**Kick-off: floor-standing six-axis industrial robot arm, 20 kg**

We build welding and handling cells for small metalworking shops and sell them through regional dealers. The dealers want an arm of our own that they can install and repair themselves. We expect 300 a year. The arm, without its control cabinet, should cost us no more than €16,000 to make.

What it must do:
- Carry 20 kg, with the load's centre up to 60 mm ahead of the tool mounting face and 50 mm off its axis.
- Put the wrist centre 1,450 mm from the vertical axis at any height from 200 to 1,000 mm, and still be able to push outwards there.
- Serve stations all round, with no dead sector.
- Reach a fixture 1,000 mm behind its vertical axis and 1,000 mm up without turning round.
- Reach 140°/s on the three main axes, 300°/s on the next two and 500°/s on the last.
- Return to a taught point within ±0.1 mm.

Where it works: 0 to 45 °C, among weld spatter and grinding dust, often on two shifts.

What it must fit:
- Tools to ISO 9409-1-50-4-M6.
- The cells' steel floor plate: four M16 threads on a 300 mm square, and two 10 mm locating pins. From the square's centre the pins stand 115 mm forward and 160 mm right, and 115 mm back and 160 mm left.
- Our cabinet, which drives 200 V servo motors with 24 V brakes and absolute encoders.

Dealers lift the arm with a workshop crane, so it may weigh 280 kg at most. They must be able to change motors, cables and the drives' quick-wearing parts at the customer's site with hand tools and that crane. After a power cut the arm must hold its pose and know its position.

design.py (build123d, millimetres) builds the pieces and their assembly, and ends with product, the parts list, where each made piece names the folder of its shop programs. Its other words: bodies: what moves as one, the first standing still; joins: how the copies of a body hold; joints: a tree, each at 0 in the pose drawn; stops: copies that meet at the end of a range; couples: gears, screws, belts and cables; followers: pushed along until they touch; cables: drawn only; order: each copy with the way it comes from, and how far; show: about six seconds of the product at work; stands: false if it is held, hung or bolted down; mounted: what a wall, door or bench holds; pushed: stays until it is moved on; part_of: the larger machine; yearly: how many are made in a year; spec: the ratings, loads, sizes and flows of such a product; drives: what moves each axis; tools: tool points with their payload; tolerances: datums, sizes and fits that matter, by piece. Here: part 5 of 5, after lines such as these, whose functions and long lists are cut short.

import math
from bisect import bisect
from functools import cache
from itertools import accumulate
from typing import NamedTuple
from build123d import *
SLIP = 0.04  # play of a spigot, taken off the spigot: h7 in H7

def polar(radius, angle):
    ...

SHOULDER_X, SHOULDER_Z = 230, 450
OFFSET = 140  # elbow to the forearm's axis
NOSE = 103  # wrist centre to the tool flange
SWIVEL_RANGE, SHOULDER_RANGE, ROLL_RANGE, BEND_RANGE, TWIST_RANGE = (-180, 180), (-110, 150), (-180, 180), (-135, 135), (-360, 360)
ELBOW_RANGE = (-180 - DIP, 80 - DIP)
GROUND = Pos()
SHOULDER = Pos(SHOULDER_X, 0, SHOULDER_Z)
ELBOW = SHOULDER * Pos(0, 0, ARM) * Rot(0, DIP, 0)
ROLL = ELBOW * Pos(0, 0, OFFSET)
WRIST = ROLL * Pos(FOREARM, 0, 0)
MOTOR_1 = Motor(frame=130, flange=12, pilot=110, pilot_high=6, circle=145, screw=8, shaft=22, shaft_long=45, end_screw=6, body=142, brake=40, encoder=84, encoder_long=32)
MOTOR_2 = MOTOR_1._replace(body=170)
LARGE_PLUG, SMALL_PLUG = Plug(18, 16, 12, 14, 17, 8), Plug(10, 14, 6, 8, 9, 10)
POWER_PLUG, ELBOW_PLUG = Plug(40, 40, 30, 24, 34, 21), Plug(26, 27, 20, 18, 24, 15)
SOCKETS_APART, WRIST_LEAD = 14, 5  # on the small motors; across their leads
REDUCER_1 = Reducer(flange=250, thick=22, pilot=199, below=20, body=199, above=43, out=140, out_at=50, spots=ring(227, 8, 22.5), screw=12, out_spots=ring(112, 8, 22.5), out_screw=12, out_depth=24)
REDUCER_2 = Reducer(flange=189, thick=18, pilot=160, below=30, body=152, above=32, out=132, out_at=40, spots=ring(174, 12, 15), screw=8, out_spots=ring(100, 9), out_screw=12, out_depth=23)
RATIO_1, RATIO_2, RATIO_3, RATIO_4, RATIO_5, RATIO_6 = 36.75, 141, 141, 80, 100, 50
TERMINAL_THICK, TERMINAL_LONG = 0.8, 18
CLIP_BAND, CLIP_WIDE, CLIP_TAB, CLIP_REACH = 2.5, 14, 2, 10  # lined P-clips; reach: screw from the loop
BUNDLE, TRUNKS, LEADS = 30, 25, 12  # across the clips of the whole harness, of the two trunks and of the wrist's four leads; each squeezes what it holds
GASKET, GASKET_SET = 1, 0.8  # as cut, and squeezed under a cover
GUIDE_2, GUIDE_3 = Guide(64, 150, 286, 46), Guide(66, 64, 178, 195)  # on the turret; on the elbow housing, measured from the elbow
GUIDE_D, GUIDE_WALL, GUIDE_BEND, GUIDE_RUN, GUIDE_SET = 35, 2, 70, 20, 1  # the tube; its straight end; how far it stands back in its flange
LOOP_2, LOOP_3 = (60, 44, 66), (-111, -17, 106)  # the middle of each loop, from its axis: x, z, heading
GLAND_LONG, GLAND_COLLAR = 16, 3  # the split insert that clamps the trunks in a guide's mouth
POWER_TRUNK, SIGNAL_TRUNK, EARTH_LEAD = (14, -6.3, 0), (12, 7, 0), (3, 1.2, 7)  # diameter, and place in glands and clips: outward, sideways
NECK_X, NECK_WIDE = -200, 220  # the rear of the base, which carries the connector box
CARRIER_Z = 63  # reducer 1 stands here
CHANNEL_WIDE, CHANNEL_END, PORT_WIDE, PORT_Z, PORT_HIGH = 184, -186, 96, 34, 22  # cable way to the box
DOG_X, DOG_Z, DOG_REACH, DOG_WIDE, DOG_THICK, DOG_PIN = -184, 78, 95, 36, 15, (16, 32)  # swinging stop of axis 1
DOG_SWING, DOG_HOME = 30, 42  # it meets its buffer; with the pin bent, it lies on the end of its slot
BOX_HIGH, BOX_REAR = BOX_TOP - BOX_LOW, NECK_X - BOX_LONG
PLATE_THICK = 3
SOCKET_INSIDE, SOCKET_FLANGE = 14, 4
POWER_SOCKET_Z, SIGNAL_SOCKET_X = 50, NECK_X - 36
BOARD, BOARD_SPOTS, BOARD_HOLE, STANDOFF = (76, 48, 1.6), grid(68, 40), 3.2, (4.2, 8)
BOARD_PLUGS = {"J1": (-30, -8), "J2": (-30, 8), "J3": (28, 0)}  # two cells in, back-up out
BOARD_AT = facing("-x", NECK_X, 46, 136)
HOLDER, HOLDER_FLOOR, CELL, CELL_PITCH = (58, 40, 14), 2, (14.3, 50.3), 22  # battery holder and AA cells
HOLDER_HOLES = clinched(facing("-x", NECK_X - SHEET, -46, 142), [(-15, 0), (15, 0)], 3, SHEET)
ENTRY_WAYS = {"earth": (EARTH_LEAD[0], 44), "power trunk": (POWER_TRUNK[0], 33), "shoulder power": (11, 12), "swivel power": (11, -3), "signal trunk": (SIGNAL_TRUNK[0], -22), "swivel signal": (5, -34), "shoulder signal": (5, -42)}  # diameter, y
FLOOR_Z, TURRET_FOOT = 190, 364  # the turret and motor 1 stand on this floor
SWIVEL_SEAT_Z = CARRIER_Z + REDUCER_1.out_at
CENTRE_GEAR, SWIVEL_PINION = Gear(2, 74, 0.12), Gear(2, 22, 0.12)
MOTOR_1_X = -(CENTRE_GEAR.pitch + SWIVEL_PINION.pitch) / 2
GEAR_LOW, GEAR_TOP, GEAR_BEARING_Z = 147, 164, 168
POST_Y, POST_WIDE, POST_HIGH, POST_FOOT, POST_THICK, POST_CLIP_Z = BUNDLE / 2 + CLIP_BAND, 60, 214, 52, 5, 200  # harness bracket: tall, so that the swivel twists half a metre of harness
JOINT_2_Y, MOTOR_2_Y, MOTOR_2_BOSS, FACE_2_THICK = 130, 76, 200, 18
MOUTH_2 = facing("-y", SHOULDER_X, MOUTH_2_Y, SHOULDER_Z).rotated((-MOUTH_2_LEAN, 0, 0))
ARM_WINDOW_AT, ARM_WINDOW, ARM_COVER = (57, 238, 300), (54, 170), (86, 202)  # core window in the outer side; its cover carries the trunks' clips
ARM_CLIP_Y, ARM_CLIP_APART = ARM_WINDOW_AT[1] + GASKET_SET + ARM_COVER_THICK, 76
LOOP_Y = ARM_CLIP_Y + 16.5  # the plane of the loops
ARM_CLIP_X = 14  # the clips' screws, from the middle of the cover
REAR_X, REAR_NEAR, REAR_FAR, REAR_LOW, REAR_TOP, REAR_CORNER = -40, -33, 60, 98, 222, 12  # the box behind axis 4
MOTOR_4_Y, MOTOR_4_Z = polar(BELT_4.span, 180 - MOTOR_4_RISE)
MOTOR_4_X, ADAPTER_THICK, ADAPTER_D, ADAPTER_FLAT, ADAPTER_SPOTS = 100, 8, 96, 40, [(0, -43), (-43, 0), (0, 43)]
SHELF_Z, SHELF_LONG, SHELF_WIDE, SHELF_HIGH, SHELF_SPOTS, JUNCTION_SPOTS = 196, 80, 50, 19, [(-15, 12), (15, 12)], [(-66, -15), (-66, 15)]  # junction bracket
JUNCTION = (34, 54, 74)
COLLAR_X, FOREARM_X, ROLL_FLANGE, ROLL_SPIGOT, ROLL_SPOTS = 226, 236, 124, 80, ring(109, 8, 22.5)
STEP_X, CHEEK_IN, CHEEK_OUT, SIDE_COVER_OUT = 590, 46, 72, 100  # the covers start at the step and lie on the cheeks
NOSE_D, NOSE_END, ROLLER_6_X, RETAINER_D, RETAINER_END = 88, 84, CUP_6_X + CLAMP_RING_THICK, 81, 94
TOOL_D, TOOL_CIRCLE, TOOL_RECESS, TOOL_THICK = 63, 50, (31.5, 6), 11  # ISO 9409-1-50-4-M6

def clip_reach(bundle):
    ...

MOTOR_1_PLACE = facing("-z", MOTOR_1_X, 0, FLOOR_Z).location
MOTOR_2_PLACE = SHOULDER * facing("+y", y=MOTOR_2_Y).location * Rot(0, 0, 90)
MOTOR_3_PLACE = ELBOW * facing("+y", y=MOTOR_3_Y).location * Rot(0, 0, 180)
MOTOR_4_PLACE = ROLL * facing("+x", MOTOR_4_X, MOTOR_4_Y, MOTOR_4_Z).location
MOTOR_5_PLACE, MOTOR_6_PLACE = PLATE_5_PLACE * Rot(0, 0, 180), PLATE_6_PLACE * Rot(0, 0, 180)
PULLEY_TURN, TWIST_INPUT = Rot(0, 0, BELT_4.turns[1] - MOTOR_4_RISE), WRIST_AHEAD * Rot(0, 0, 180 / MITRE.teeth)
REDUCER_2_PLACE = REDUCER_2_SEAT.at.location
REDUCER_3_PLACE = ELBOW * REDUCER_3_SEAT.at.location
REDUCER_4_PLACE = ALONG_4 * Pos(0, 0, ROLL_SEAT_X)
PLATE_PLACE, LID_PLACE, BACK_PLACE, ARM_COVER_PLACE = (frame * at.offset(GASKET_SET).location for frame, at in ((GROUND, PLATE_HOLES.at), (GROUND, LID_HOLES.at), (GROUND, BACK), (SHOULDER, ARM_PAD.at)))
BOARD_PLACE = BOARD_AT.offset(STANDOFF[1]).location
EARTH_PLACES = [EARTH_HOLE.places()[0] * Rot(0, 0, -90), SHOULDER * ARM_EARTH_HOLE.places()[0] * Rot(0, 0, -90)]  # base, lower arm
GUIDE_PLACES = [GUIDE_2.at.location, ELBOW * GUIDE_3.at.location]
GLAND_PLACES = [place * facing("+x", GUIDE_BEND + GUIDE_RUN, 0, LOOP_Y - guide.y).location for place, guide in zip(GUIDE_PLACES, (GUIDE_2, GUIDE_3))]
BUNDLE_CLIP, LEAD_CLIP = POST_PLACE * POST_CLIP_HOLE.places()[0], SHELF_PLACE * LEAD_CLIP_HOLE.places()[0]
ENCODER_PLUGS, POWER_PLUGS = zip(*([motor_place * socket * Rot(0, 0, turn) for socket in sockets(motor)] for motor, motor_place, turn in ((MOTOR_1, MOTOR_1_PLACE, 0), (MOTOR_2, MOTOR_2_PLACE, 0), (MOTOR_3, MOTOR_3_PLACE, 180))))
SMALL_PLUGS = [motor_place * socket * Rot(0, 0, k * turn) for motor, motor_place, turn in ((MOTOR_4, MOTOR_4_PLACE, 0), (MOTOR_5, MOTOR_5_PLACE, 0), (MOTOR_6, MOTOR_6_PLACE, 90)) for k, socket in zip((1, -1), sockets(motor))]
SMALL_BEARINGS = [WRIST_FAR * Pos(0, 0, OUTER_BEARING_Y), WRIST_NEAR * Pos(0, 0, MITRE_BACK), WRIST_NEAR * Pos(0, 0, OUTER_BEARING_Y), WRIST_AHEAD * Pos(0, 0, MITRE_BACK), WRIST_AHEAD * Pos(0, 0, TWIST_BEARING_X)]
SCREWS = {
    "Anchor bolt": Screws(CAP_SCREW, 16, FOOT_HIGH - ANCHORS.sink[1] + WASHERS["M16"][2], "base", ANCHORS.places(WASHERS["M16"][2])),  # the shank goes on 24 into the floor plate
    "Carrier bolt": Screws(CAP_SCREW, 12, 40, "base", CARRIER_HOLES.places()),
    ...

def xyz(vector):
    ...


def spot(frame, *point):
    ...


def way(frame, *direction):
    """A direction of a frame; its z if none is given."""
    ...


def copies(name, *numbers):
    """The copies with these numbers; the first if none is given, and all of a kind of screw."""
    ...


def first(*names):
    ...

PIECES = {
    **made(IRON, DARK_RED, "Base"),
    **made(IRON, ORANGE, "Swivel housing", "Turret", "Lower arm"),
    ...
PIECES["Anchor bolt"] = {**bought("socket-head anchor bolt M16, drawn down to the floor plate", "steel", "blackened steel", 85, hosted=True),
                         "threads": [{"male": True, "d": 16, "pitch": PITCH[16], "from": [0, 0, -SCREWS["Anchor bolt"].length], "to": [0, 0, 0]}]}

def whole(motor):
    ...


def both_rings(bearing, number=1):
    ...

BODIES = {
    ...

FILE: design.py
    "twist rotor": ["Twist motor rotor-1", "Motor pulley-2", "Rotor end washer-3"],
    "flange": first("Tool flange", "Clamp ring", "Twist flexspline", "Twist bearing inner ring"),
}
for name, kind in SCREWS.items():
    for k, copy in enumerate(copies(name)):
        BODIES[kind.body if isinstance(kind.body, str) else kind.body[k]].append(copy)

LIP_NUTS, LID_NUTS, POWER_NUTS, SIGNAL_NUTS = (copies("Box nut", *numbers) for numbers in (range(1, 7), range(7, 11), range(11, 15), range(15, 19)))
PRESSED = [
    ("Dog pin-1", "Base-1"), ("Roll tube-1", "Roll shaft-1"), ("End cap-1", "Elbow housing-1"), ("Swivel seal-1", "Swivel housing-1"), ("Tube seal-1", "Elbow housing-1"),
    *zip(copies("Input seal", 1, 2) + first("Flange seal"), first("Bend cap", "Trunnion", "Bearing retainer")), *zip(copies("Gland", 1, 2) + copies("Guide bush", 1, 2), 2 * first("Shoulder guide", "Elbow guide")),
    *zip(copies("Link dowel", 1, 2, 3, 4) + first("Forearm dowel"), first("Base", "Swivel housing", "Lower arm", "Lower arm", "Roll shaft")),
    *zip(copies("Stop pin", 1, 2, 3, 4) + copies("Elbow stop pin", 1, 2), first("Base", "Base", "Turret", "Turret", "Lower arm", "Lower arm")),
    *zip(copies("Buffer", 1, 2, 3, 4) + copies("Elbow buffer", 1, 2), copies("Stop pin", 1, 2, 3, 4) + copies("Elbow stop pin", 1, 2)),
    *((nut, "Connector box-1") for nut in copies("Standoff", 1, 2, 3, 4) + copies("Holder nut", 1, 2) + LIP_NUTS + LID_NUTS + SIGNAL_NUTS),
    *((nut, "Connector plate-1") for nut in POWER_NUTS), *zip(copies("Clip nut", 1, 2, 3, 4), first("Harness bracket", "Arm cover", "Arm cover", "Junction bracket")),
    *zip(first("Centre bearing outer ring", "Roll bearing outer ring", "Trunnion bearing outer ring"), first("Swivel housing", "Elbow housing", "Forearm")),
    ("Bend bearing inner ring-1", "Bend hub-1"), ("Twist bearing inner ring-1", "Tool flange-1"), ("Pilot bearing outer ring-1", "Bend hub-1"),
    *zip(copies("Shaft bearing outer ring", 1, 2, 3, 4, 5), first("Bend cap", "Trunnion", "Trunnion", "Bevel carrier", "Bevel carrier")),
    # The plugs are pushed on and locked by their own rings
    *zip(copies("Large plug", 1, 2, 3) + copies("Power plug", 1, 2) + first("Elbow power plug"), 2 * first("Swivel motor stator", "Shoulder motor stator", "Elbow motor stator")),
    *((f"Small plug-{2 * k + n}", f"{motor} motor brake-1") for k, motor in enumerate(("Roll", "Bend", "Twist")) for n in (1, 2)),
]
# Each of these bearings is pressed into its housing first; its shaft then slides in, so that no press force goes through the balls
BONDED = list(zip(first("Centre bearing inner ring", "Roll bearing inner ring", "Trunnion bearing inner ring"), first("Centre gear", "Roll shaft", "Trunnion")))

UP, DOWN, FRONT, REAR, FAR, NEAR = [0, 0, 1], [0, 0, -1], [1, 0, 0], [-1, 0, 0], [0, 1, 0], [0, -1, 0]
AHEAD, BEHIND, ABOVE = way(ROLL, 1, 0, 0), way(ROLL, -1, 0, 0), way(ROLL)


def hinge(name, on_body, moves, frame, axis, travel=None, **more):
    return {"name": name, "type": "hinge", "on": on_body, "moves": moves, "at": spot(frame, 0, 0, 0), "axis": axis, **({"range": list(travel)} if travel else {}), **more}


JOINTS = [
    hinge("swivel", "base", "turret", Pos(0, 0, CARRIER_Z), UP, SWIVEL_RANGE),
    hinge("shoulder", "turret", "lower arm", REDUCER_2_PLACE, FAR, SHOULDER_RANGE),
    hinge("elbow", "lower arm", "elbow", REDUCER_3_PLACE, FAR, ELBOW_RANGE),
    hinge("roll", "elbow", "forearm", REDUCER_4_PLACE, AHEAD, ROLL_RANGE),
    hinge("bend", "forearm", "wrist", WRIST, FAR, BEND_RANGE),
    hinge("twist", "wrist", "flange", WRIST * Pos(ROLLER_6_X, 0, 0), AHEAD, TWIST_RANGE),
    hinge("stop dog", "base", "stop dog", Pos(DOG_X, 0, DOG_Z), FRONT, (-DOG_SWING, DOG_SWING), holds_by="load"),
    hinge("centre gear", "turret", "centre gear", Pos(0, 0, GEAR_BEARING_Z), UP),
    hinge("swivel rotor", "turret", "swivel rotor", MOTOR_1_PLACE, UP),
    hinge("shoulder rotor", "turret", "shoulder rotor", MOTOR_2_PLACE, FAR),
    hinge("elbow rotor", "elbow", "elbow rotor", MOTOR_3_PLACE, FAR),
    hinge("roll input", "elbow", "roll input", REDUCER_4_PLACE, AHEAD),
    hinge("roll rotor", "elbow", "roll rotor", MOTOR_4_PLACE, AHEAD),
    hinge("bend input", "forearm", "bend input", SMALL_BEARINGS[0], FAR),
    hinge("bend rotor", "forearm", "bend rotor", MOTOR_5_PLACE, FAR),
    hinge("twist input", "wrist", "twist input", SMALL_BEARINGS[3], AHEAD),
    hinge("cross shaft", "wrist", "cross shaft", SMALL_BEARINGS[1], FAR),
    hinge("twist rotor", "forearm", "twist rotor", MOTOR_6_PLACE, FAR),
]
COUPLES = [
    {"follows": "centre gear", "drive": "swivel", "ratio": -RATIO_1, "between": first("Swivel reducer sun", "Swivel reducer carrier"), "unit": True},
    {"follows": "swivel rotor", "drive": "centre gear", "ratio": -CENTRE_GEAR.teeth / SWIVEL_PINION.teeth, "between": first("Swivel pinion", "Centre gear")},
    {"follows": "shoulder rotor", "drive": "shoulder", "ratio": RATIO_2, "between": first("Shoulder reducer input gear", "Shoulder reducer carrier"), "unit": True},
    {"follows": "elbow rotor", "drive": "elbow", "ratio": -RATIO_3, "between": first("Elbow reducer input gear", "Elbow reducer carrier"), "unit": True},
    {"follows": "roll input", "drive": "roll", "ratio": -RATIO_4, "between": first("Roll reducer input", "Roll reducer output"), "unit": True},
    {"follows": "roll rotor", "drive": "roll input", "between": first("Roll motor pulley", "Roll pulley"), "belt": "Roll belt-1"},
    {"follows": "bend input", "drive": "bend", "ratio": -RATIO_5, "between": first("Bend wave generator", "Bend flexspline"), "unit": True},
    {"follows": "bend rotor", "drive": "bend input", "between": first("Motor pulley", "Shaft pulley"), "belt": "Bend belt-1"},
    {"follows": "twist input", "drive": "twist", "ratio": -RATIO_6, "between": first("Twist wave generator", "Twist flexspline"), "unit": True},
    {"follows": "cross shaft", "drive": "twist input", "ratio": 1, "between": copies("Mitre gear", 1, 2)},
    {"follows": "twist rotor", "drive": "cross shaft", "between": ["Motor pulley-2", "Shaft pulley-2"], "belt": "Twist belt-1"},  # it also turns one for one with the bend, which the controller cancels
]
# Joint, rated and peak torque in N m, degrees a second. At full reach the controller eases the shoulder's starts, so that the swivel's bearings see their
# rated tilt at most; the shoulder's full peak there is an emergency stop, for which such bearings take twice their rating.
RATINGS = [("swivel", 790, 2370, 170), ("shoulder", 1000, 2500, 165), ("elbow", 412, 1029, 170), ("roll", 63, 137, 335), ("bend", 40, 82, 335), ("twist", 22, 56, 600)]
DRIVES = [{"joint": joint, "by": first(f"{joint.title()} motor stator", f"{joint.title()} motor rotor"), "rated": rated, "peak": peak, "speed": speed, "brake": True, **({"with": "bend"} if joint == "twist" else {})}
          for joint, rated, peak, speed in RATINGS]


# ---------------------------------------------------------------- order of assembly


def put(names, side=None, travel=0):
    names = first(names) if isinstance(names, str) and names[0] != "@" and not names[-1].isdigit() else [names] if isinstance(names, str) else names
    return {"put": names, **({"from": side, "travel": travel} if side else {})}


def screw_in(name, *numbers, extra=5):
    """Screws of one kind that point the same way."""
    kind = SCREWS[name]
    return put(copies(name, *numbers), way(kind.places[numbers[0] - 1 if numbers else 0]), kind.length + extra)


def stretched(name):
    return {"put": [name], "in_place": "opened"}


def group(name, *steps):
    return {"group": name, "steps": list(steps)}


ORDER = [
    put("Base"), put("Stop dog", UP, 70), put("Dog pin", REAR, 45), put(copies("Stop pin", 1, 2), UP, 65), put(copies("Buffer", 1, 2), UP, 30), put("Link dowel", UP, 70), put("Swivel tube", UP, 80), stretched("Tube O-ring-1"),
    put("Zero mark", NEAR, 20), screw_in("Mark screw", 1, 2), *(screw_in("Transport screw", k) for k in (1, 2)), put("Drain ring", FAR, 10), screw_in("Drain screw"),
    group("swivel reducer", put(first("Swivel reducer case", "Swivel reducer carrier", "Swivel reducer sun")), stretched("Swivel case O-ring-1"), put("Centre gear", UP, 20), screw_in("Centre gear screw, thread lock")),
    group("swivel motor", put(whole("Swivel motor")), stretched("Large motor O-ring-1"), put("Swivel pinion", DOWN, 45), put("Pinion washer", DOWN, 10), screw_in("Pinion screw, thread lock")),
    group("harness bracket", put("Harness bracket"), put("Clip nut", FAR, 10)),
    group("turret",
          put("Swivel housing"), put("Swivel seal", DOWN, 80), put(both_rings("Centre bearing"), DOWN, 70), put("@swivel reducer", DOWN, 75), screw_in("Swivel case bolt"),
          put("Grease nipple", UP, 15), put("Sealing ring", UP, 10), screw_in("Vent screw", 1), put("@harness bracket", UP, 15), screw_in("Bracket screw, thread lock"),
          put("Bundle clip", NEAR, 15), screw_in("Clip screw, thread lock", 1), put("Link dowel-2", UP, 15), put("Zero mark-2", NEAR, 15), screw_in("Mark screw", 3, 4), put("Turret", UP, 230), screw_in("Turret bolt", extra=30)),
    put("@turret", UP, 140), screw_in("Carrier bolt", extra=10),
    put("@swivel motor", UP, 340), screw_in("Swivel motor screw", extra=260), {"put": first("Power plug"), "path": [[0, -8, 0], [90, 0, 0], [0, 45, 0], [0, 0, 180], [-60, 20, 0], [-60, 0, 70]]},
    {"put": first("Large plug"), "path": [[0, -8, 0], [0, 0, 66], [0, 26, 0], [0, 0, 120]]},
    group("shoulder motor", put(whole("Shoulder motor")), stretched("Large motor O-ring-2"), put("Shoulder reducer input gear", FAR, 45), screw_in("Input gear screw, thread lock", 1), put("Large plug-2", REAR, 15)),
    group("shoulder reducer", put(first("Shoulder reducer case", "Shoulder reducer carrier")), stretched("Shoulder case O-ring-1")),
    put("@shoulder reducer", FAR, 45), screw_in("Shoulder case bolt"), put(copies("Stop pin", 3, 4), FAR, 45), put(copies("Buffer", 3, 4), FAR, 30),
    put("Grease nipple-2", NEAR, 200), put("@shoulder motor", NEAR, 280), screw_in("Shoulder motor screw", extra=170),
    {"put": ["Power plug-2"], "path": [[-25, 0, 0], [0, -32, -24], [-190, 0, 0], [-80, 0, 80]]},
    group("lower arm", put("Lower arm"), put(copies("Link dowel", 3, 4), NEAR, 50), put(copies("Elbow stop pin", 1, 2), NEAR, 30), put(copies("Elbow buffer", 1, 2), NEAR, 25)),
    put("@lower arm", FAR, 80), screw_in("Shoulder bolt", extra=30), put(copies("Sealing ring", 2, 3), FAR, 35), screw_in("Vent screw", 2, 3, extra=30),
    put("Earth terminal-2", FAR, 15), put("Earth washer-2", FAR, 15), screw_in("Earth screw", 2),
    group("elbow motor", put(whole("Elbow motor")), stretched("Elbow motor O-ring-1"), put("Elbow reducer input gear", FAR, 40), screw_in("Input gear screw, thread lock", 2), put("Large plug-3", ABOVE, 15)),
    group("elbow reducer", put(first("Elbow reducer case", "Elbow reducer carrier")), stretched("Elbow case O-ring-1")),
    group("roll reducer", put(first("Roll reducer case", "Roll reducer output", "Roll reducer input")), stretched("Roll case O-ring-1"), put("Roll pulley", BEHIND, 15), screw_in("Roll pulley screw, thread lock")),
    group("roll motor", put(whole("Roll motor")), put("Roll motor flange", AHEAD, 35), screw_in("Roll motor screw, thread lock"), put("Roll motor pulley", AHEAD, 35), put("Rotor end washer", AHEAD, 10), screw_in("Rotor end screw, thread lock", 1),
          put(copies("Small plug", 1, 2), BEHIND, 25)),
    group("roll shaft", put("Roll shaft"), put("Roll tube", AHEAD, 150), put("Forearm dowel", AHEAD, 20)),
    group("elbow",
          put("Elbow housing"), put("@elbow reducer", FAR, 40), screw_in("Elbow case bolt"), put("Grease nipple-3", NEAR, 150),
          put("Grommet", NEAR, 20), put("@elbow motor", NEAR, 215), screw_in("Elbow motor screw, thread lock", extra=125), {"put": first("Elbow power plug"), "path": [way(ROLL, 0, 0, 85), [0, 12, 0], way(ROLL, -90, 0, 0)]},
          # The endless belt goes in on the motor's pulley, before the reducer and the tube that it runs round. The loose motor leans inward while the reducer's pulley slides into the loop; the slots of its flange then tension the belt
          put("Tube seal", AHEAD, 130), {"put": ["@roll motor"], "path": [way(ROLL, -38, 0, 0), [0, -100, 0]]}, {"put": first("Roll belt"), "in_place": "wound"},
          put("@roll reducer", AHEAD, 120), screw_in("Roll case screw", extra=60), screw_in("Motor flange screw"), put(both_rings("Roll bearing"), AHEAD, 40),
          put("@roll shaft", AHEAD, 135), screw_in("Roll shaft screw", extra=55), put("End cap", AHEAD, 70)),
    put("@elbow", NEAR, 50), screw_in("Elbow bolt", extra=30),
    group("twist drive",
          put("Twist shaft"), put(both_rings("Shaft bearing", 4), BEHIND, 25), put("Bevel carrier", AHEAD, 35), put(both_rings("Shaft bearing", 5), AHEAD, 25),
          put(copies("Key", 5, 6), way(TWIST_INPUT, 1, 0, 0), 10), put("Mitre gear-2", BEHIND, 20), put("Shaft end washer-4", BEHIND, 10), screw_in("Shaft end screw, thread lock", 4)),
    group("nose", put("Wrist nose"), put("Twist circular spline", BEHIND, 20), screw_in("Twist spline screw, thread lock"), put("Sealing ring-6", FAR, 10), screw_in("Vent screw", 6)),
    group("retainer", put("Bearing retainer"), put("Flange seal", BEHIND, 15)),
    group("flange", put("Tool flange"), put("@retainer", BEHIND, 25), put(both_rings("Twist bearing"), BEHIND, 20), put("Clamp ring", BEHIND, 10), put("Twist flexspline", BEHIND, 10), screw_in("Flange screw, thread lock", extra=25)),
    group("wrist",
          put("Wrist body"), put("@twist drive", AHEAD, 40), screw_in("Carrier screw, thread lock"), put("Twist wave generator", AHEAD, 20), put("Shaft end washer-5", AHEAD, 10), screw_in("Shaft end screw, thread lock", 5),
          put("@nose", AHEAD, 25), screw_in("Nose screw"), put("@flange", AHEAD, 40), screw_in("Retainer screw"), put("Sealing ring-4", ABOVE, 10), screw_in("Vent screw", 4)),
    group("bend hub", put("Bend hub"), put(both_rings("Bend bearing"), NEAR, 30), put("Bend spacer", NEAR, 20), put(both_rings("Pilot bearing"), FAR, 30)),
    group("bend shaft", put("Bend shaft"), put("Key", AHEAD, 10), put("Bend wave generator", FAR, 35)),
    group("bend cap", put("Bend cap"), put("Input seal", FAR, 10), put("Sealing ring-5", FAR, 10), screw_in("Vent screw", 5), put(both_rings("Shaft bearing"), NEAR, 25), put("Bend circular spline", NEAR, 20), screw_in("Bend spline screw, thread lock")),
    group("trunnion",
          put("Cross shaft"), put(both_rings("Shaft bearing", 2), FAR, 25), put("Trunnion", NEAR, 65), put(both_rings("Shaft bearing", 3), NEAR, 25), put("Input seal-2", NEAR, 20), put("Seal sleeve-2", NEAR, 20),
          put("Key-3", AHEAD, 10), {"put": ["Key-4"], "path": [way(ROLL, 2.3, 0, 0), [0, -20, 0]]},
          put("Mitre gear", FAR, 20), put("Shaft end washer-2", FAR, 10), screw_in("Shaft end screw, thread lock", 2)),
    *(group(f"{name.lower()} motor", put(whole(f"{name} motor")), put(f"Motor plate-{k}", side, 35), screw_in(f"{name} motor screw"), put(f"Motor pulley-{k}", side, 35), put(f"Rotor end washer-{k + 1}", side, 15),
            screw_in("Rotor end screw, thread lock", k + 1), put(copies("Small plug", 2 * k + 1, 2 * k + 2), back, 25)) for k, name, side, back in ((1, "Bend", FAR, NEAR), (2, "Twist", NEAR, FAR))),
    group("forearm",
          put("Forearm"), screw_in("Zeroing screw"), {"put": both_rings("Trunnion bearing"), "path": [[0, 20, 0], way(ROLL, 100, 0, 0)]},
          {"put": first("Trunnion spacer"), "path": [[0, 20, 0], way(ROLL, 100, 0, 0)]}, put("@wrist", AHEAD, 110),
          put("@bend hub", FAR, 45), put("Bend flexspline", FAR, 40), screw_in("Bend hub screw, thread lock", extra=30), put("@bend shaft", FAR, 45), put("@bend cap", FAR, 35), screw_in("Bend cap screw"),
          put("@trunnion", NEAR, 75), screw_in("Trunnion screw", extra=25), put("Seal sleeve", FAR, 20), {"put": ["Key-2"], "path": [way(ROLL, 2.3, 0, 0), [0, 20, 0]]}, put("Shaft pulley", FAR, 15), put("Shaft end washer", FAR, 15), screw_in("Shaft end screw, thread lock", 1),
          put("Shaft pulley-2", NEAR, 15), put("Shaft end washer-3", NEAR, 15), screw_in("Shaft end screw, thread lock", 3),
          {"put": ["@bend motor"], "path": [way(ROLL, 24, 0, 0), [0, 140, 0]]}, put("@twist motor", NEAR, 120),
          put(copies("Tension washer", 1, 2, 3, 4), FAR, 20), screw_in("Tension screw, thread lock", 1, 2, 3, 4, extra=15), put(copies("Tension washer", 5, 6, 7, 8), NEAR, 20), screw_in("Tension screw, thread lock", 5, 6, 7, 8, extra=15),
          # Each belt is hooked over the motor's pulley, slid on to the other, and tensioned by the slots of the motor's plate
          {"put": first("Bend belt"), "in_place": "wound"}, {"put": first("Twist belt"), "in_place": "wound"}),
    put("@forearm", AHEAD, 20), *(screw_in("Forearm screw", k + 1) for k in range(len(ROLL_SPOTS))),
    put("Side gasket", FAR, 30), put("Side cover", FAR, 30), screw_in("Side cover screw", *range(1, 6), extra=15), put("Side gasket-2", NEAR, 30), put("Side cover-2", NEAR, 30), screw_in("Side cover screw", *range(6, 11), extra=15),
    group("shelf", put("Junction bracket"), put("Clip nut-4", ABOVE, 10), put("Lead clip", way(LEAD_CLIP), 15), screw_in("Clip screw, thread lock", 4)),
    put("@shelf", BEHIND, 20), screw_in("Shelf screw, thread lock"), put("Junction block", BEHIND, 40), screw_in("Junction screw, thread lock"), put("Elbow cover", BEHIND, 90), screw_in("Elbow cover screw", extra=95),
    *(step for k, name in ((1, "Shoulder guide"), (2, "Elbow guide")) for step in (
        group(name.lower(), put(f"Guide flange-{k}"), put(name, FAR, 15), put(f"Guide bush-{k}", NEAR, 15)), put(f"@{name.lower()}", FAR, 20), screw_in("Guide screw, thread lock", *range(4 * k - 3, 4 * k + 1)), put(f"Gland-{k}", way(GLAND_PLACES[k - 1]), 20))),
    put("Elbow cap", NEAR, 35), screw_in("Elbow cap screw"), put("Shoulder cap", way(MOUTH_2.location), 40), screw_in("Shoulder cap screw"), put("Turret gasket", way(BACK_PLACE), 20), put("Turret cover", way(BACK_PLACE), 20), screw_in("Turret cover screw"),
    put(first("Shoulder hub cover", "Elbow hub cover"), FAR, 10), screw_in("Hub cover screw", extra=2), group("arm cover", put("Arm cover"), put(copies("Clip nut", 2, 3), NEAR, 10)),
    put("Arm gasket", FAR, 15), put("@arm cover", FAR, 15), screw_in("Arm cover screw"), put(copies("Trunk clip", 1, 2), FAR, 15), screw_in("Clip screw, thread lock", 2, 3),
    group("box", put("Connector box"), put(copies("Standoff", 1, 2, 3, 4) + copies("Holder nut", 1, 2), FRONT, 15), {"put": LID_NUTS, "path": [[0, 0, -10], [-120, 0, 0]]}, {"put": SIGNAL_NUTS, "path": [[0, -25, 0], [-120, 0, 0]]},
          *({"put": nuts, "path": [[8, 0, 0], [0, 20 * k, 0], [-30, 0, 0]]} for nuts, k in ((LIP_NUTS[:3], 1), (LIP_NUTS[3:], -1))),
          put("Battery board", REAR, 135), screw_in("Board screw"), put("Battery holder", REAR, 135), screw_in("Holder screw", extra=15)),
    put("@box", REAR, 20), screw_in("Box screw, thread lock", extra=120), put("Earth terminal", REAR, 135), put("Earth washer", REAR, 135), screw_in("Earth screw", 1), put("Cable entry", REAR, 135), screw_in("Entry screw, thread lock"),
    put("Cable socket-2", FAR, 25), screw_in("Socket screw", 5, 6, 7, 8, extra=20),
    group("connector plate", put("Connector plate"), put(POWER_NUTS, FRONT, 10), put("Cable socket", REAR, 25), screw_in("Socket screw", 1, 2, 3, 4, extra=20)),
    put("Plate gasket", REAR, 15), put("@connector plate", REAR, 25), screw_in("Plate screw"), {"put": copies("Cell", 1, 2), "path": [[-45, 0, 0], [0, 25, 0], [0, 0, 70]]}, put("Lid gasket", UP, 15), put("Battery lid", UP, 15), screw_in("Lid screw"),
    *(step for k in (1, 2, 3, 4) for step in (put(f"Anchor washer-{k}", UP, 15), screw_in("Anchor bolt", k))),
]


# ---------------------------------------------------------------- cables

CABLE_BEND = 4  # usual radius, in diameters
POWER_LEAD, SIGNAL_LEAD, EARTH_WIRE, WIRE = "#d9601a rubber", "#2c7a3f rubber", "#9bb92c rubber", "black rubber"
SLEEVE = "black rubber"
SOCKET_X, JUNCTION_X = BOX_REAR - GASKET_SET - PLATE_THICK + SOCKET_INSIDE, REAR_X + JUNCTION_SPOTS[0][0] + JUNCTION[0] / 2
SOCKET_Y, POWER_PIN_Z, EARTH_PIN = NECK_WIDE / 2 - SOCKET_INSIDE, POWER_SOCKET_Z - 8, (-48, POWER_SOCKET_Z + 8)
SIGNAL_PIN_X, SIGNAL_PIN_Z = SIGNAL_SOCKET_X - 10, {"signal trunk": 96, "swivel signal": 107, "shoulder signal": 114}
DROP_X, DROP_SLANT, DROP_BEND = NECK_X - 58, 40, 3.5  # the signal leads come down behind the cable entry; their radius there, in diameters
BUNDLE_Z, BUNDLE_BEND, CLIP_Z = 21, 50, FLOOR_Z + POST_CLIP_Z
TRUNK_X, TRUNK_Y = ARM_WINDOW_AT[0] + ARM_CLIP_X - clip_reach(TRUNKS), ARM_CLIP_Y + TRUNKS / 2 + CLIP_BAND
TRUNK_Z = [ARM_WINDOW_AT[2] + k * (ARM_CLIP_APART + CLIP_WIDE) / 2 for k in (-1, 1)]


def course(d, *runs):
    """Points through the corners of runs, each (body, frame, corner, ...); a corner's fourth number is its radius."""
    corners = [(body, Vector(spot(frame, *point[:3])), (*point[3:], CABLE_BEND * d)[0]) for body, frame, *points in runs for point in points]
    legs = [(b[1] - a[1]).normalized() for a, b in zip(corners, corners[1:])]
    points = [(*corners[0][:2], legs[0])]
    for (body, corner, radius), before, after in zip(corners[1:], legs, legs[1:]):
        half = math.radians(before.get_angle(after)) / 2
        reach, crown = radius * math.tan(half), corner + (after - before) * (radius * math.tan(half / 2) / (2 * math.cos(half)))
        points += [(body, corner - before * reach, before), *[(body, crown, (before + after).normalized())] * (half > 0.5), (body, corner + after * reach, after)]
    points.append((*corners[-1][:2], legs[-1]))
    kept = [point for point, following in zip(points, points[1:]) if (following[1] - point[1]).length > 0.4] + points[-1:]
    return [[body, xyz(point), xyz(heading)] for body, point, heading in kept]


def cable(d, finish, *runs):
    return {"d": d, "finish": finish, "through": course(d, *runs)}


def into(body, plug, place, ahead, *radius):
    """A corner that far ahead of a motor's plug, and the plug's mouth."""
    return body, place, (plug.outlet_x + ahead, 0, plug.outlet_z, *radius), (plug.outlet_x, 0, plug.outlet_z)

def from_socket(name):
    """The corners from a socket to the cable entry: the power leads run straight ahead, and the signal leads cross over them."""
    d, y = ENTRY_WAYS[name]
    if name not in SIGNAL_PIN_Z:
        return (SOCKET_X, y, POWER_PIN_Z), (SOCKET_X + 16, y, POWER_PIN_Z), (NECK_X - 32, y, PORT_Z)
    z, radius = SIGNAL_PIN_Z[name], DROP_BEND * d
    return (SIGNAL_PIN_X, SOCKET_Y, z), (SIGNAL_PIN_X, SOCKET_Y - 16, z), (DROP_X, y + DROP_SLANT, z, radius), (DROP_X, y, PORT_Z, radius)


def from_box(name, high, y):
    """From a socket through the cable entry, and up the swivel tube to the turret's clip; high, y: its place in the bundle."""
    z, port_y = BUNDLE_Z + high, ENTRY_WAYS[name][1]
    return [("base", GROUND, *from_socket(name), (CHANNEL_END + 8, port_y, PORT_Z), (-100, y, z), (-high, y, z, BUNDLE_BEND - high)),
            ("turret", GROUND, (-high, y, CLIP_Z))]


def over_clip(start, rise, radius, to, *corners):
    """On from the turret's clip in an arch, which comes down at to."""
    x, y, _ = start[-1][-1]
    return *start, ("turret", GROUND, (x, y, CLIP_Z + rise, radius), (*to, CLIP_Z + rise, radius), *corners)


def through_guide(guide, lead, inner_y):
    """The corners from inside a casting to the mouth of its guide."""
    _, out, side = lead
    rise = LOOP_Y - guide.y + out
    return (-out, side, inner_y - guide.y, 47), (-out, side, rise, GUIDE_BEND + out), (GUIDE_BEND + GUIDE_RUN + GLAND_COLLAR, side, rise)


def mid_loop(body, frame, loop, lead):
    (x, z, heading), (_, out, side) = loop, lead
    u, w = polar(1, heading)
    return [[body, spot(frame, x + side * w, LOOP_Y + out, z - side * u), way(frame, u, 0, w)]]


def to_the_arm(lead, start, inner_y):
    """From the box through the shoulder's guide to the middle of its loop."""
    return course(lead[0], *start, ("turret", GUIDE_PLACES[0], *through_guide(GUIDE_2, lead, inner_y))) + mid_loop("turret", SHOULDER, LOOP_2, lead)


def on_the_arm(lead, *heights):
    return "lower arm", SHOULDER, *((TRUNK_X + lead[2], TRUNK_Y + lead[1], z) for z in heights)


def trunk(lead, start, inner_y, elbow_y, pin):
    """From the box through both loops to a pin (y, z) of the junction block."""
    d = lead[0]
    elbow = course(d, ("elbow", GUIDE_PLACES[1], *through_guide(GUIDE_3, lead, elbow_y)[::-1]), ("elbow", ELBOW, (-20, *pin), (JUNCTION_X, *pin)))
    return {"d": d, "finish": SLEEVE, "through": to_the_arm(lead, start, inner_y) + course(d, on_the_arm(lead, *TRUNK_Z)) + mid_loop("elbow", ELBOW, LOOP_3, lead) + elbow}


def wrist_lead(finish, y, z, *end):
    """From the junction block through its clip and the roll tube; y, z: its place in the tube."""
    side, high = 0.75 * y, SHELF_Z - LEADS / 2 - CLIP_BAND - OFFSET + 0.75 * z
    return cable(WRIST_LEAD, finish, ("elbow", ROLL, (JUNCTION_X, side, high), (-10, side, high), (MOTOR_4_X - 18, y, z)), ("forearm", ROLL, (STEP_X - 120, y, z)), *end)


def board_plug(name, *heights):
    return "base", BOARD_PLACE, *((*BOARD_PLUGS[name], BOARD[2] + high) for high in heights)


# Rails, all from the controller's cabinet through the two cable sockets:
#   200 V three-phase from its six servo drivers, peak 45 A (axes 1, 2), 22 A (3), 8 A (4, 5), 5 A (6), with earth; the stop button there cuts the drivers and the brakes
#   24 V for the brakes, 0.9 A (1, 2), 0.6 A (3), 0.3 A (4 to 6), one output each, in the same power cables
#   5 V, 0.1 A for each encoder, with its serial pair and thermal switch, in the signal cables
#   3.6 V back-up for the encoders' turn counters, 0.6 mA in all, from the two cells through the fuses and diodes of the battery board to the signal socket
#   earth: base and lower arm on terminals of their own; turret, elbow housing and forearm through the frames of their motors
# Axes 1 and 2 have cables of their own. Axes 3 to 6 are served through the junction block by two trunks: four power leads (7, 5, 5, 5) and four encoder leads (5),
# each set loose in an abrasion sleeve and each lead with its own plug, so that they thread through the guides one by one.
# The harness is clamped on both sides of each joint: cable entry and turret's clip; a gland and a clip on the arm for each loop; the lead clip, and ties on the bend motor
# The shoulder's loop is 440 long and has 400 to span at most, the elbow's 575 and 495. Their radius is over 85 in the usual work, and 59 at the far ends of the ranges: eight times the thickest lead.
# The swivel twists 510 of harness between cable entry and clip.
CABLES = [
    cable(11, POWER_LEAD, *over_clip(from_box("swivel power", 8.2, -5.1), 56, 40, (-12, -86)), into("turret", POWER_PLUG, POWER_PLUGS[0], 50, 40)),
    cable(5, SIGNAL_LEAD, *over_clip(from_box("swivel signal", 4.3, -12), 32, 20, (-22, -68)), into("turret", LARGE_PLUG, ENCODER_PLUGS[0], 52)),
    cable(11, POWER_LEAD, *over_clip(from_box("shoulder power", 7.7, 5.9), 80, 37, (68, -12), (68, -12, 374, 37)), into("turret", POWER_PLUG, POWER_PLUGS[1], 42, 37)),
    cable(5, SIGNAL_LEAD, *over_clip(from_box("shoulder signal", -1, -12.9), 40, 24, (60, -42), (110, -42, 403)), into("turret", LARGE_PLUG, ENCODER_PLUGS[1], 30)),
    trunk(POWER_TRUNK, over_clip(from_box("power trunk", -4.8, 6.6), 58, 48, (78, 82)), 78, 12, (12, 164)),
    trunk(SIGNAL_TRUNK, over_clip(from_box("signal trunk", -6.6, -6.3), 50, 40, (100, 20)), 46, -18, (-7.5, 168)),
    {"d": EARTH_LEAD[0], "finish": EARTH_WIRE, "through": to_the_arm(EARTH_LEAD, over_clip(from_box("earth", 1.6, 13.4), 22, 12, (64, 58)), 62)
     + course(EARTH_LEAD[0], on_the_arm(EARTH_LEAD, TRUNK_Z[0], ARM_WINDOW_AT[2] - 10), ("lower arm", EARTH_PLACES[1], (48, -34, 14), (48, 0, 2.1), (TERMINAL_LONG, 0, 2.1)))},
    cable(7, POWER_LEAD, ("elbow", ELBOW, (JUNCTION_X, -2, 128), (54, -2, 128)), into("elbow", ELBOW_PLUG, POWER_PLUGS[2], 30, 25)),
    cable(5, SIGNAL_LEAD, ("elbow", ELBOW, (JUNCTION_X, -10, 126), (42, -10, 126), (42, -10, 92)), into("elbow", LARGE_PLUG, ENCODER_PLUGS[2], 22)),
    *(cable(WRIST_LEAD, finish, ("elbow", ELBOW, (JUNCTION_X, -4, OFFSET + MOTOR_4_Z + k * SOCKETS_APART / 2)), into("elbow", SMALL_PLUG, SMALL_PLUGS[n], 38.5)) for finish, n, k in ((SIGNAL_LEAD, 0, -1), (POWER_LEAD, 1, 1))),
    *(wrist_lead(finish, -3.5, 3.5 * k, into("forearm", SMALL_PLUG, SMALL_PLUGS[n], 28)) for finish, n, k in ((SIGNAL_LEAD, 2, -1), (POWER_LEAD, 3, 1))),
    *(wrist_lead(finish, 3.5, 3.5 * k, ("forearm", ROLL, (STEP_X - 30, 20, 39 * k)), into("forearm", SMALL_PLUG, SMALL_PLUGS[n], 23)) for finish, n, k in ((SIGNAL_LEAD, 4, 1), (POWER_LEAD, 5, -1))),
    cable(3, EARTH_WIRE, ("base", EARTH_PLACES[0], (TERMINAL_LONG, 0, 2.1), (TERMINAL_LONG + 7, 0, 2.1), (50, 0, 30)), ("base", GROUND, (SOCKET_X + 25, *EARTH_PIN), (SOCKET_X, *EARTH_PIN))),
    *(cable(2.5, WIRE, ("base", HOLDER_HOLES.at.location, (HOLDER[0] / 2, k * CELL_PITCH / 2, 9), (HOLDER[0] / 2 + 10, k * CELL_PITCH / 2, 9), (HOLDER[0] / 2 + 12, k * CELL_PITCH / 2, 34)), board_plug(name, 26, 0)) for name, k in (("J1", -1), ("J2", 1))),
    cable(3, WIRE, board_plug("J3", 0, 26), ("base", GROUND, (SIGNAL_SOCKET_X, SOCKET_Y, BOARD_AT.origin.Z))),
]


def pilots(face, reducer, motor, position):
    """Points on a reducer's seating face, on its pilot bore and on its motor's, which is placed from it. Too large for the boring head, both are milled and gauged."""
    return {"datums": [face, reducer], "features": [{"at": reducer, "size": "H7"}, {"at": motor, "size": [0, SLIP], "position": position}]}


product = {
    "name": "Six-axis industrial robot arm, 20 kg",
    "yearly": 300,
    "pieces": PIECES,
    "bodies": BODIES,
    "joins": [[*pair, "press"] for pair in PRESSED] + [[*pair, "glue"] for pair in BONDED] + [[cell, "Battery holder-1", "snap"] for cell in copies("Cell", 1, 2)] + [["Grommet-1", "Elbow housing-1", "snap"]]
             + [[*pair, "weld"] for pair in zip(first("Shoulder guide", "Elbow guide"), copies("Guide flange", 1, 2))],  # TIG fillets
    "joints": JOINTS,
    "couples": COUPLES,
    "followers": [{"joint": "stop dog", "between": first("Stop dog", "Swivel housing"), "pushed": True}],
    # The buffers of swivel, shoulder and elbow are met only beyond the ranges; roll, bend and twist end at the controller's limits
    "stops": [{"joint": "stop dog", "at": k * DOG_SWING, "between": ["Stop dog-1", buffer]} for k, buffer in ((1, "Buffer-1"), (-1, "Buffer-2"))],
    "drives": DRIVES,
    "tools": [{"on": "Tool flange-1", "at": spot(WRIST, NOSE, 0, 0), "payload_kg": 20}],
    "cables": CABLES,
    "order": ORDER,
    "show": [{"move": {"swivel": -50, "shoulder": 35, "elbow": -5, "bend": 60}, "seconds": 1.3},
             {"move": {"shoulder": 48, "elbow": -2, "bend": 44, "twist": 180}, "seconds": 0.8},
             {"move": {"swivel": 0, "shoulder": -10, "elbow": -25, "roll": 90, "bend": -45}, "seconds": 1.3},
             {"move": {"swivel": 60, "shoulder": 40, "elbow": -10, "roll": 0, "bend": 60, "twist": -180}, "seconds": 1.4},
             {"move": {"swivel": 0, "shoulder": 0, "elbow": 0, "bend": 0, "twist": 0}, "seconds": 1.2}],
    "stands": False,
    "mounted": first("Base"),
    "part_of": "welding cell",  # the anchor bolts go into the cell's steel floor plate
    "tolerances": {"Swivel housing": pilots([120, 0, SWIVEL_SEAT_Z], [REDUCER_1.pilot / 2, 0, SWIVEL_SEAT_Z + 10], [MOTOR_1_X - MOTOR_1.pilot / 2, 0, FLOOR_Z - 4], 0.05),
                   "Turret": pilots([SHOULDER_X + 120, JOINT_2_Y, SHOULDER_Z], [SHOULDER_X + REDUCER_2.pilot / 2, JOINT_2_Y - 10, SHOULDER_Z], [SHOULDER_X + MOTOR_2.pilot / 2, MOTOR_2_Y + 10, SHOULDER_Z], 0.03)},
    "spec": {"grams": 240000, "celsius": [0, 45], "mates": [["Tool flange-1", f"PCD {TOOL_CIRCLE}"], ["Base-1", "holes 300"]]},
}
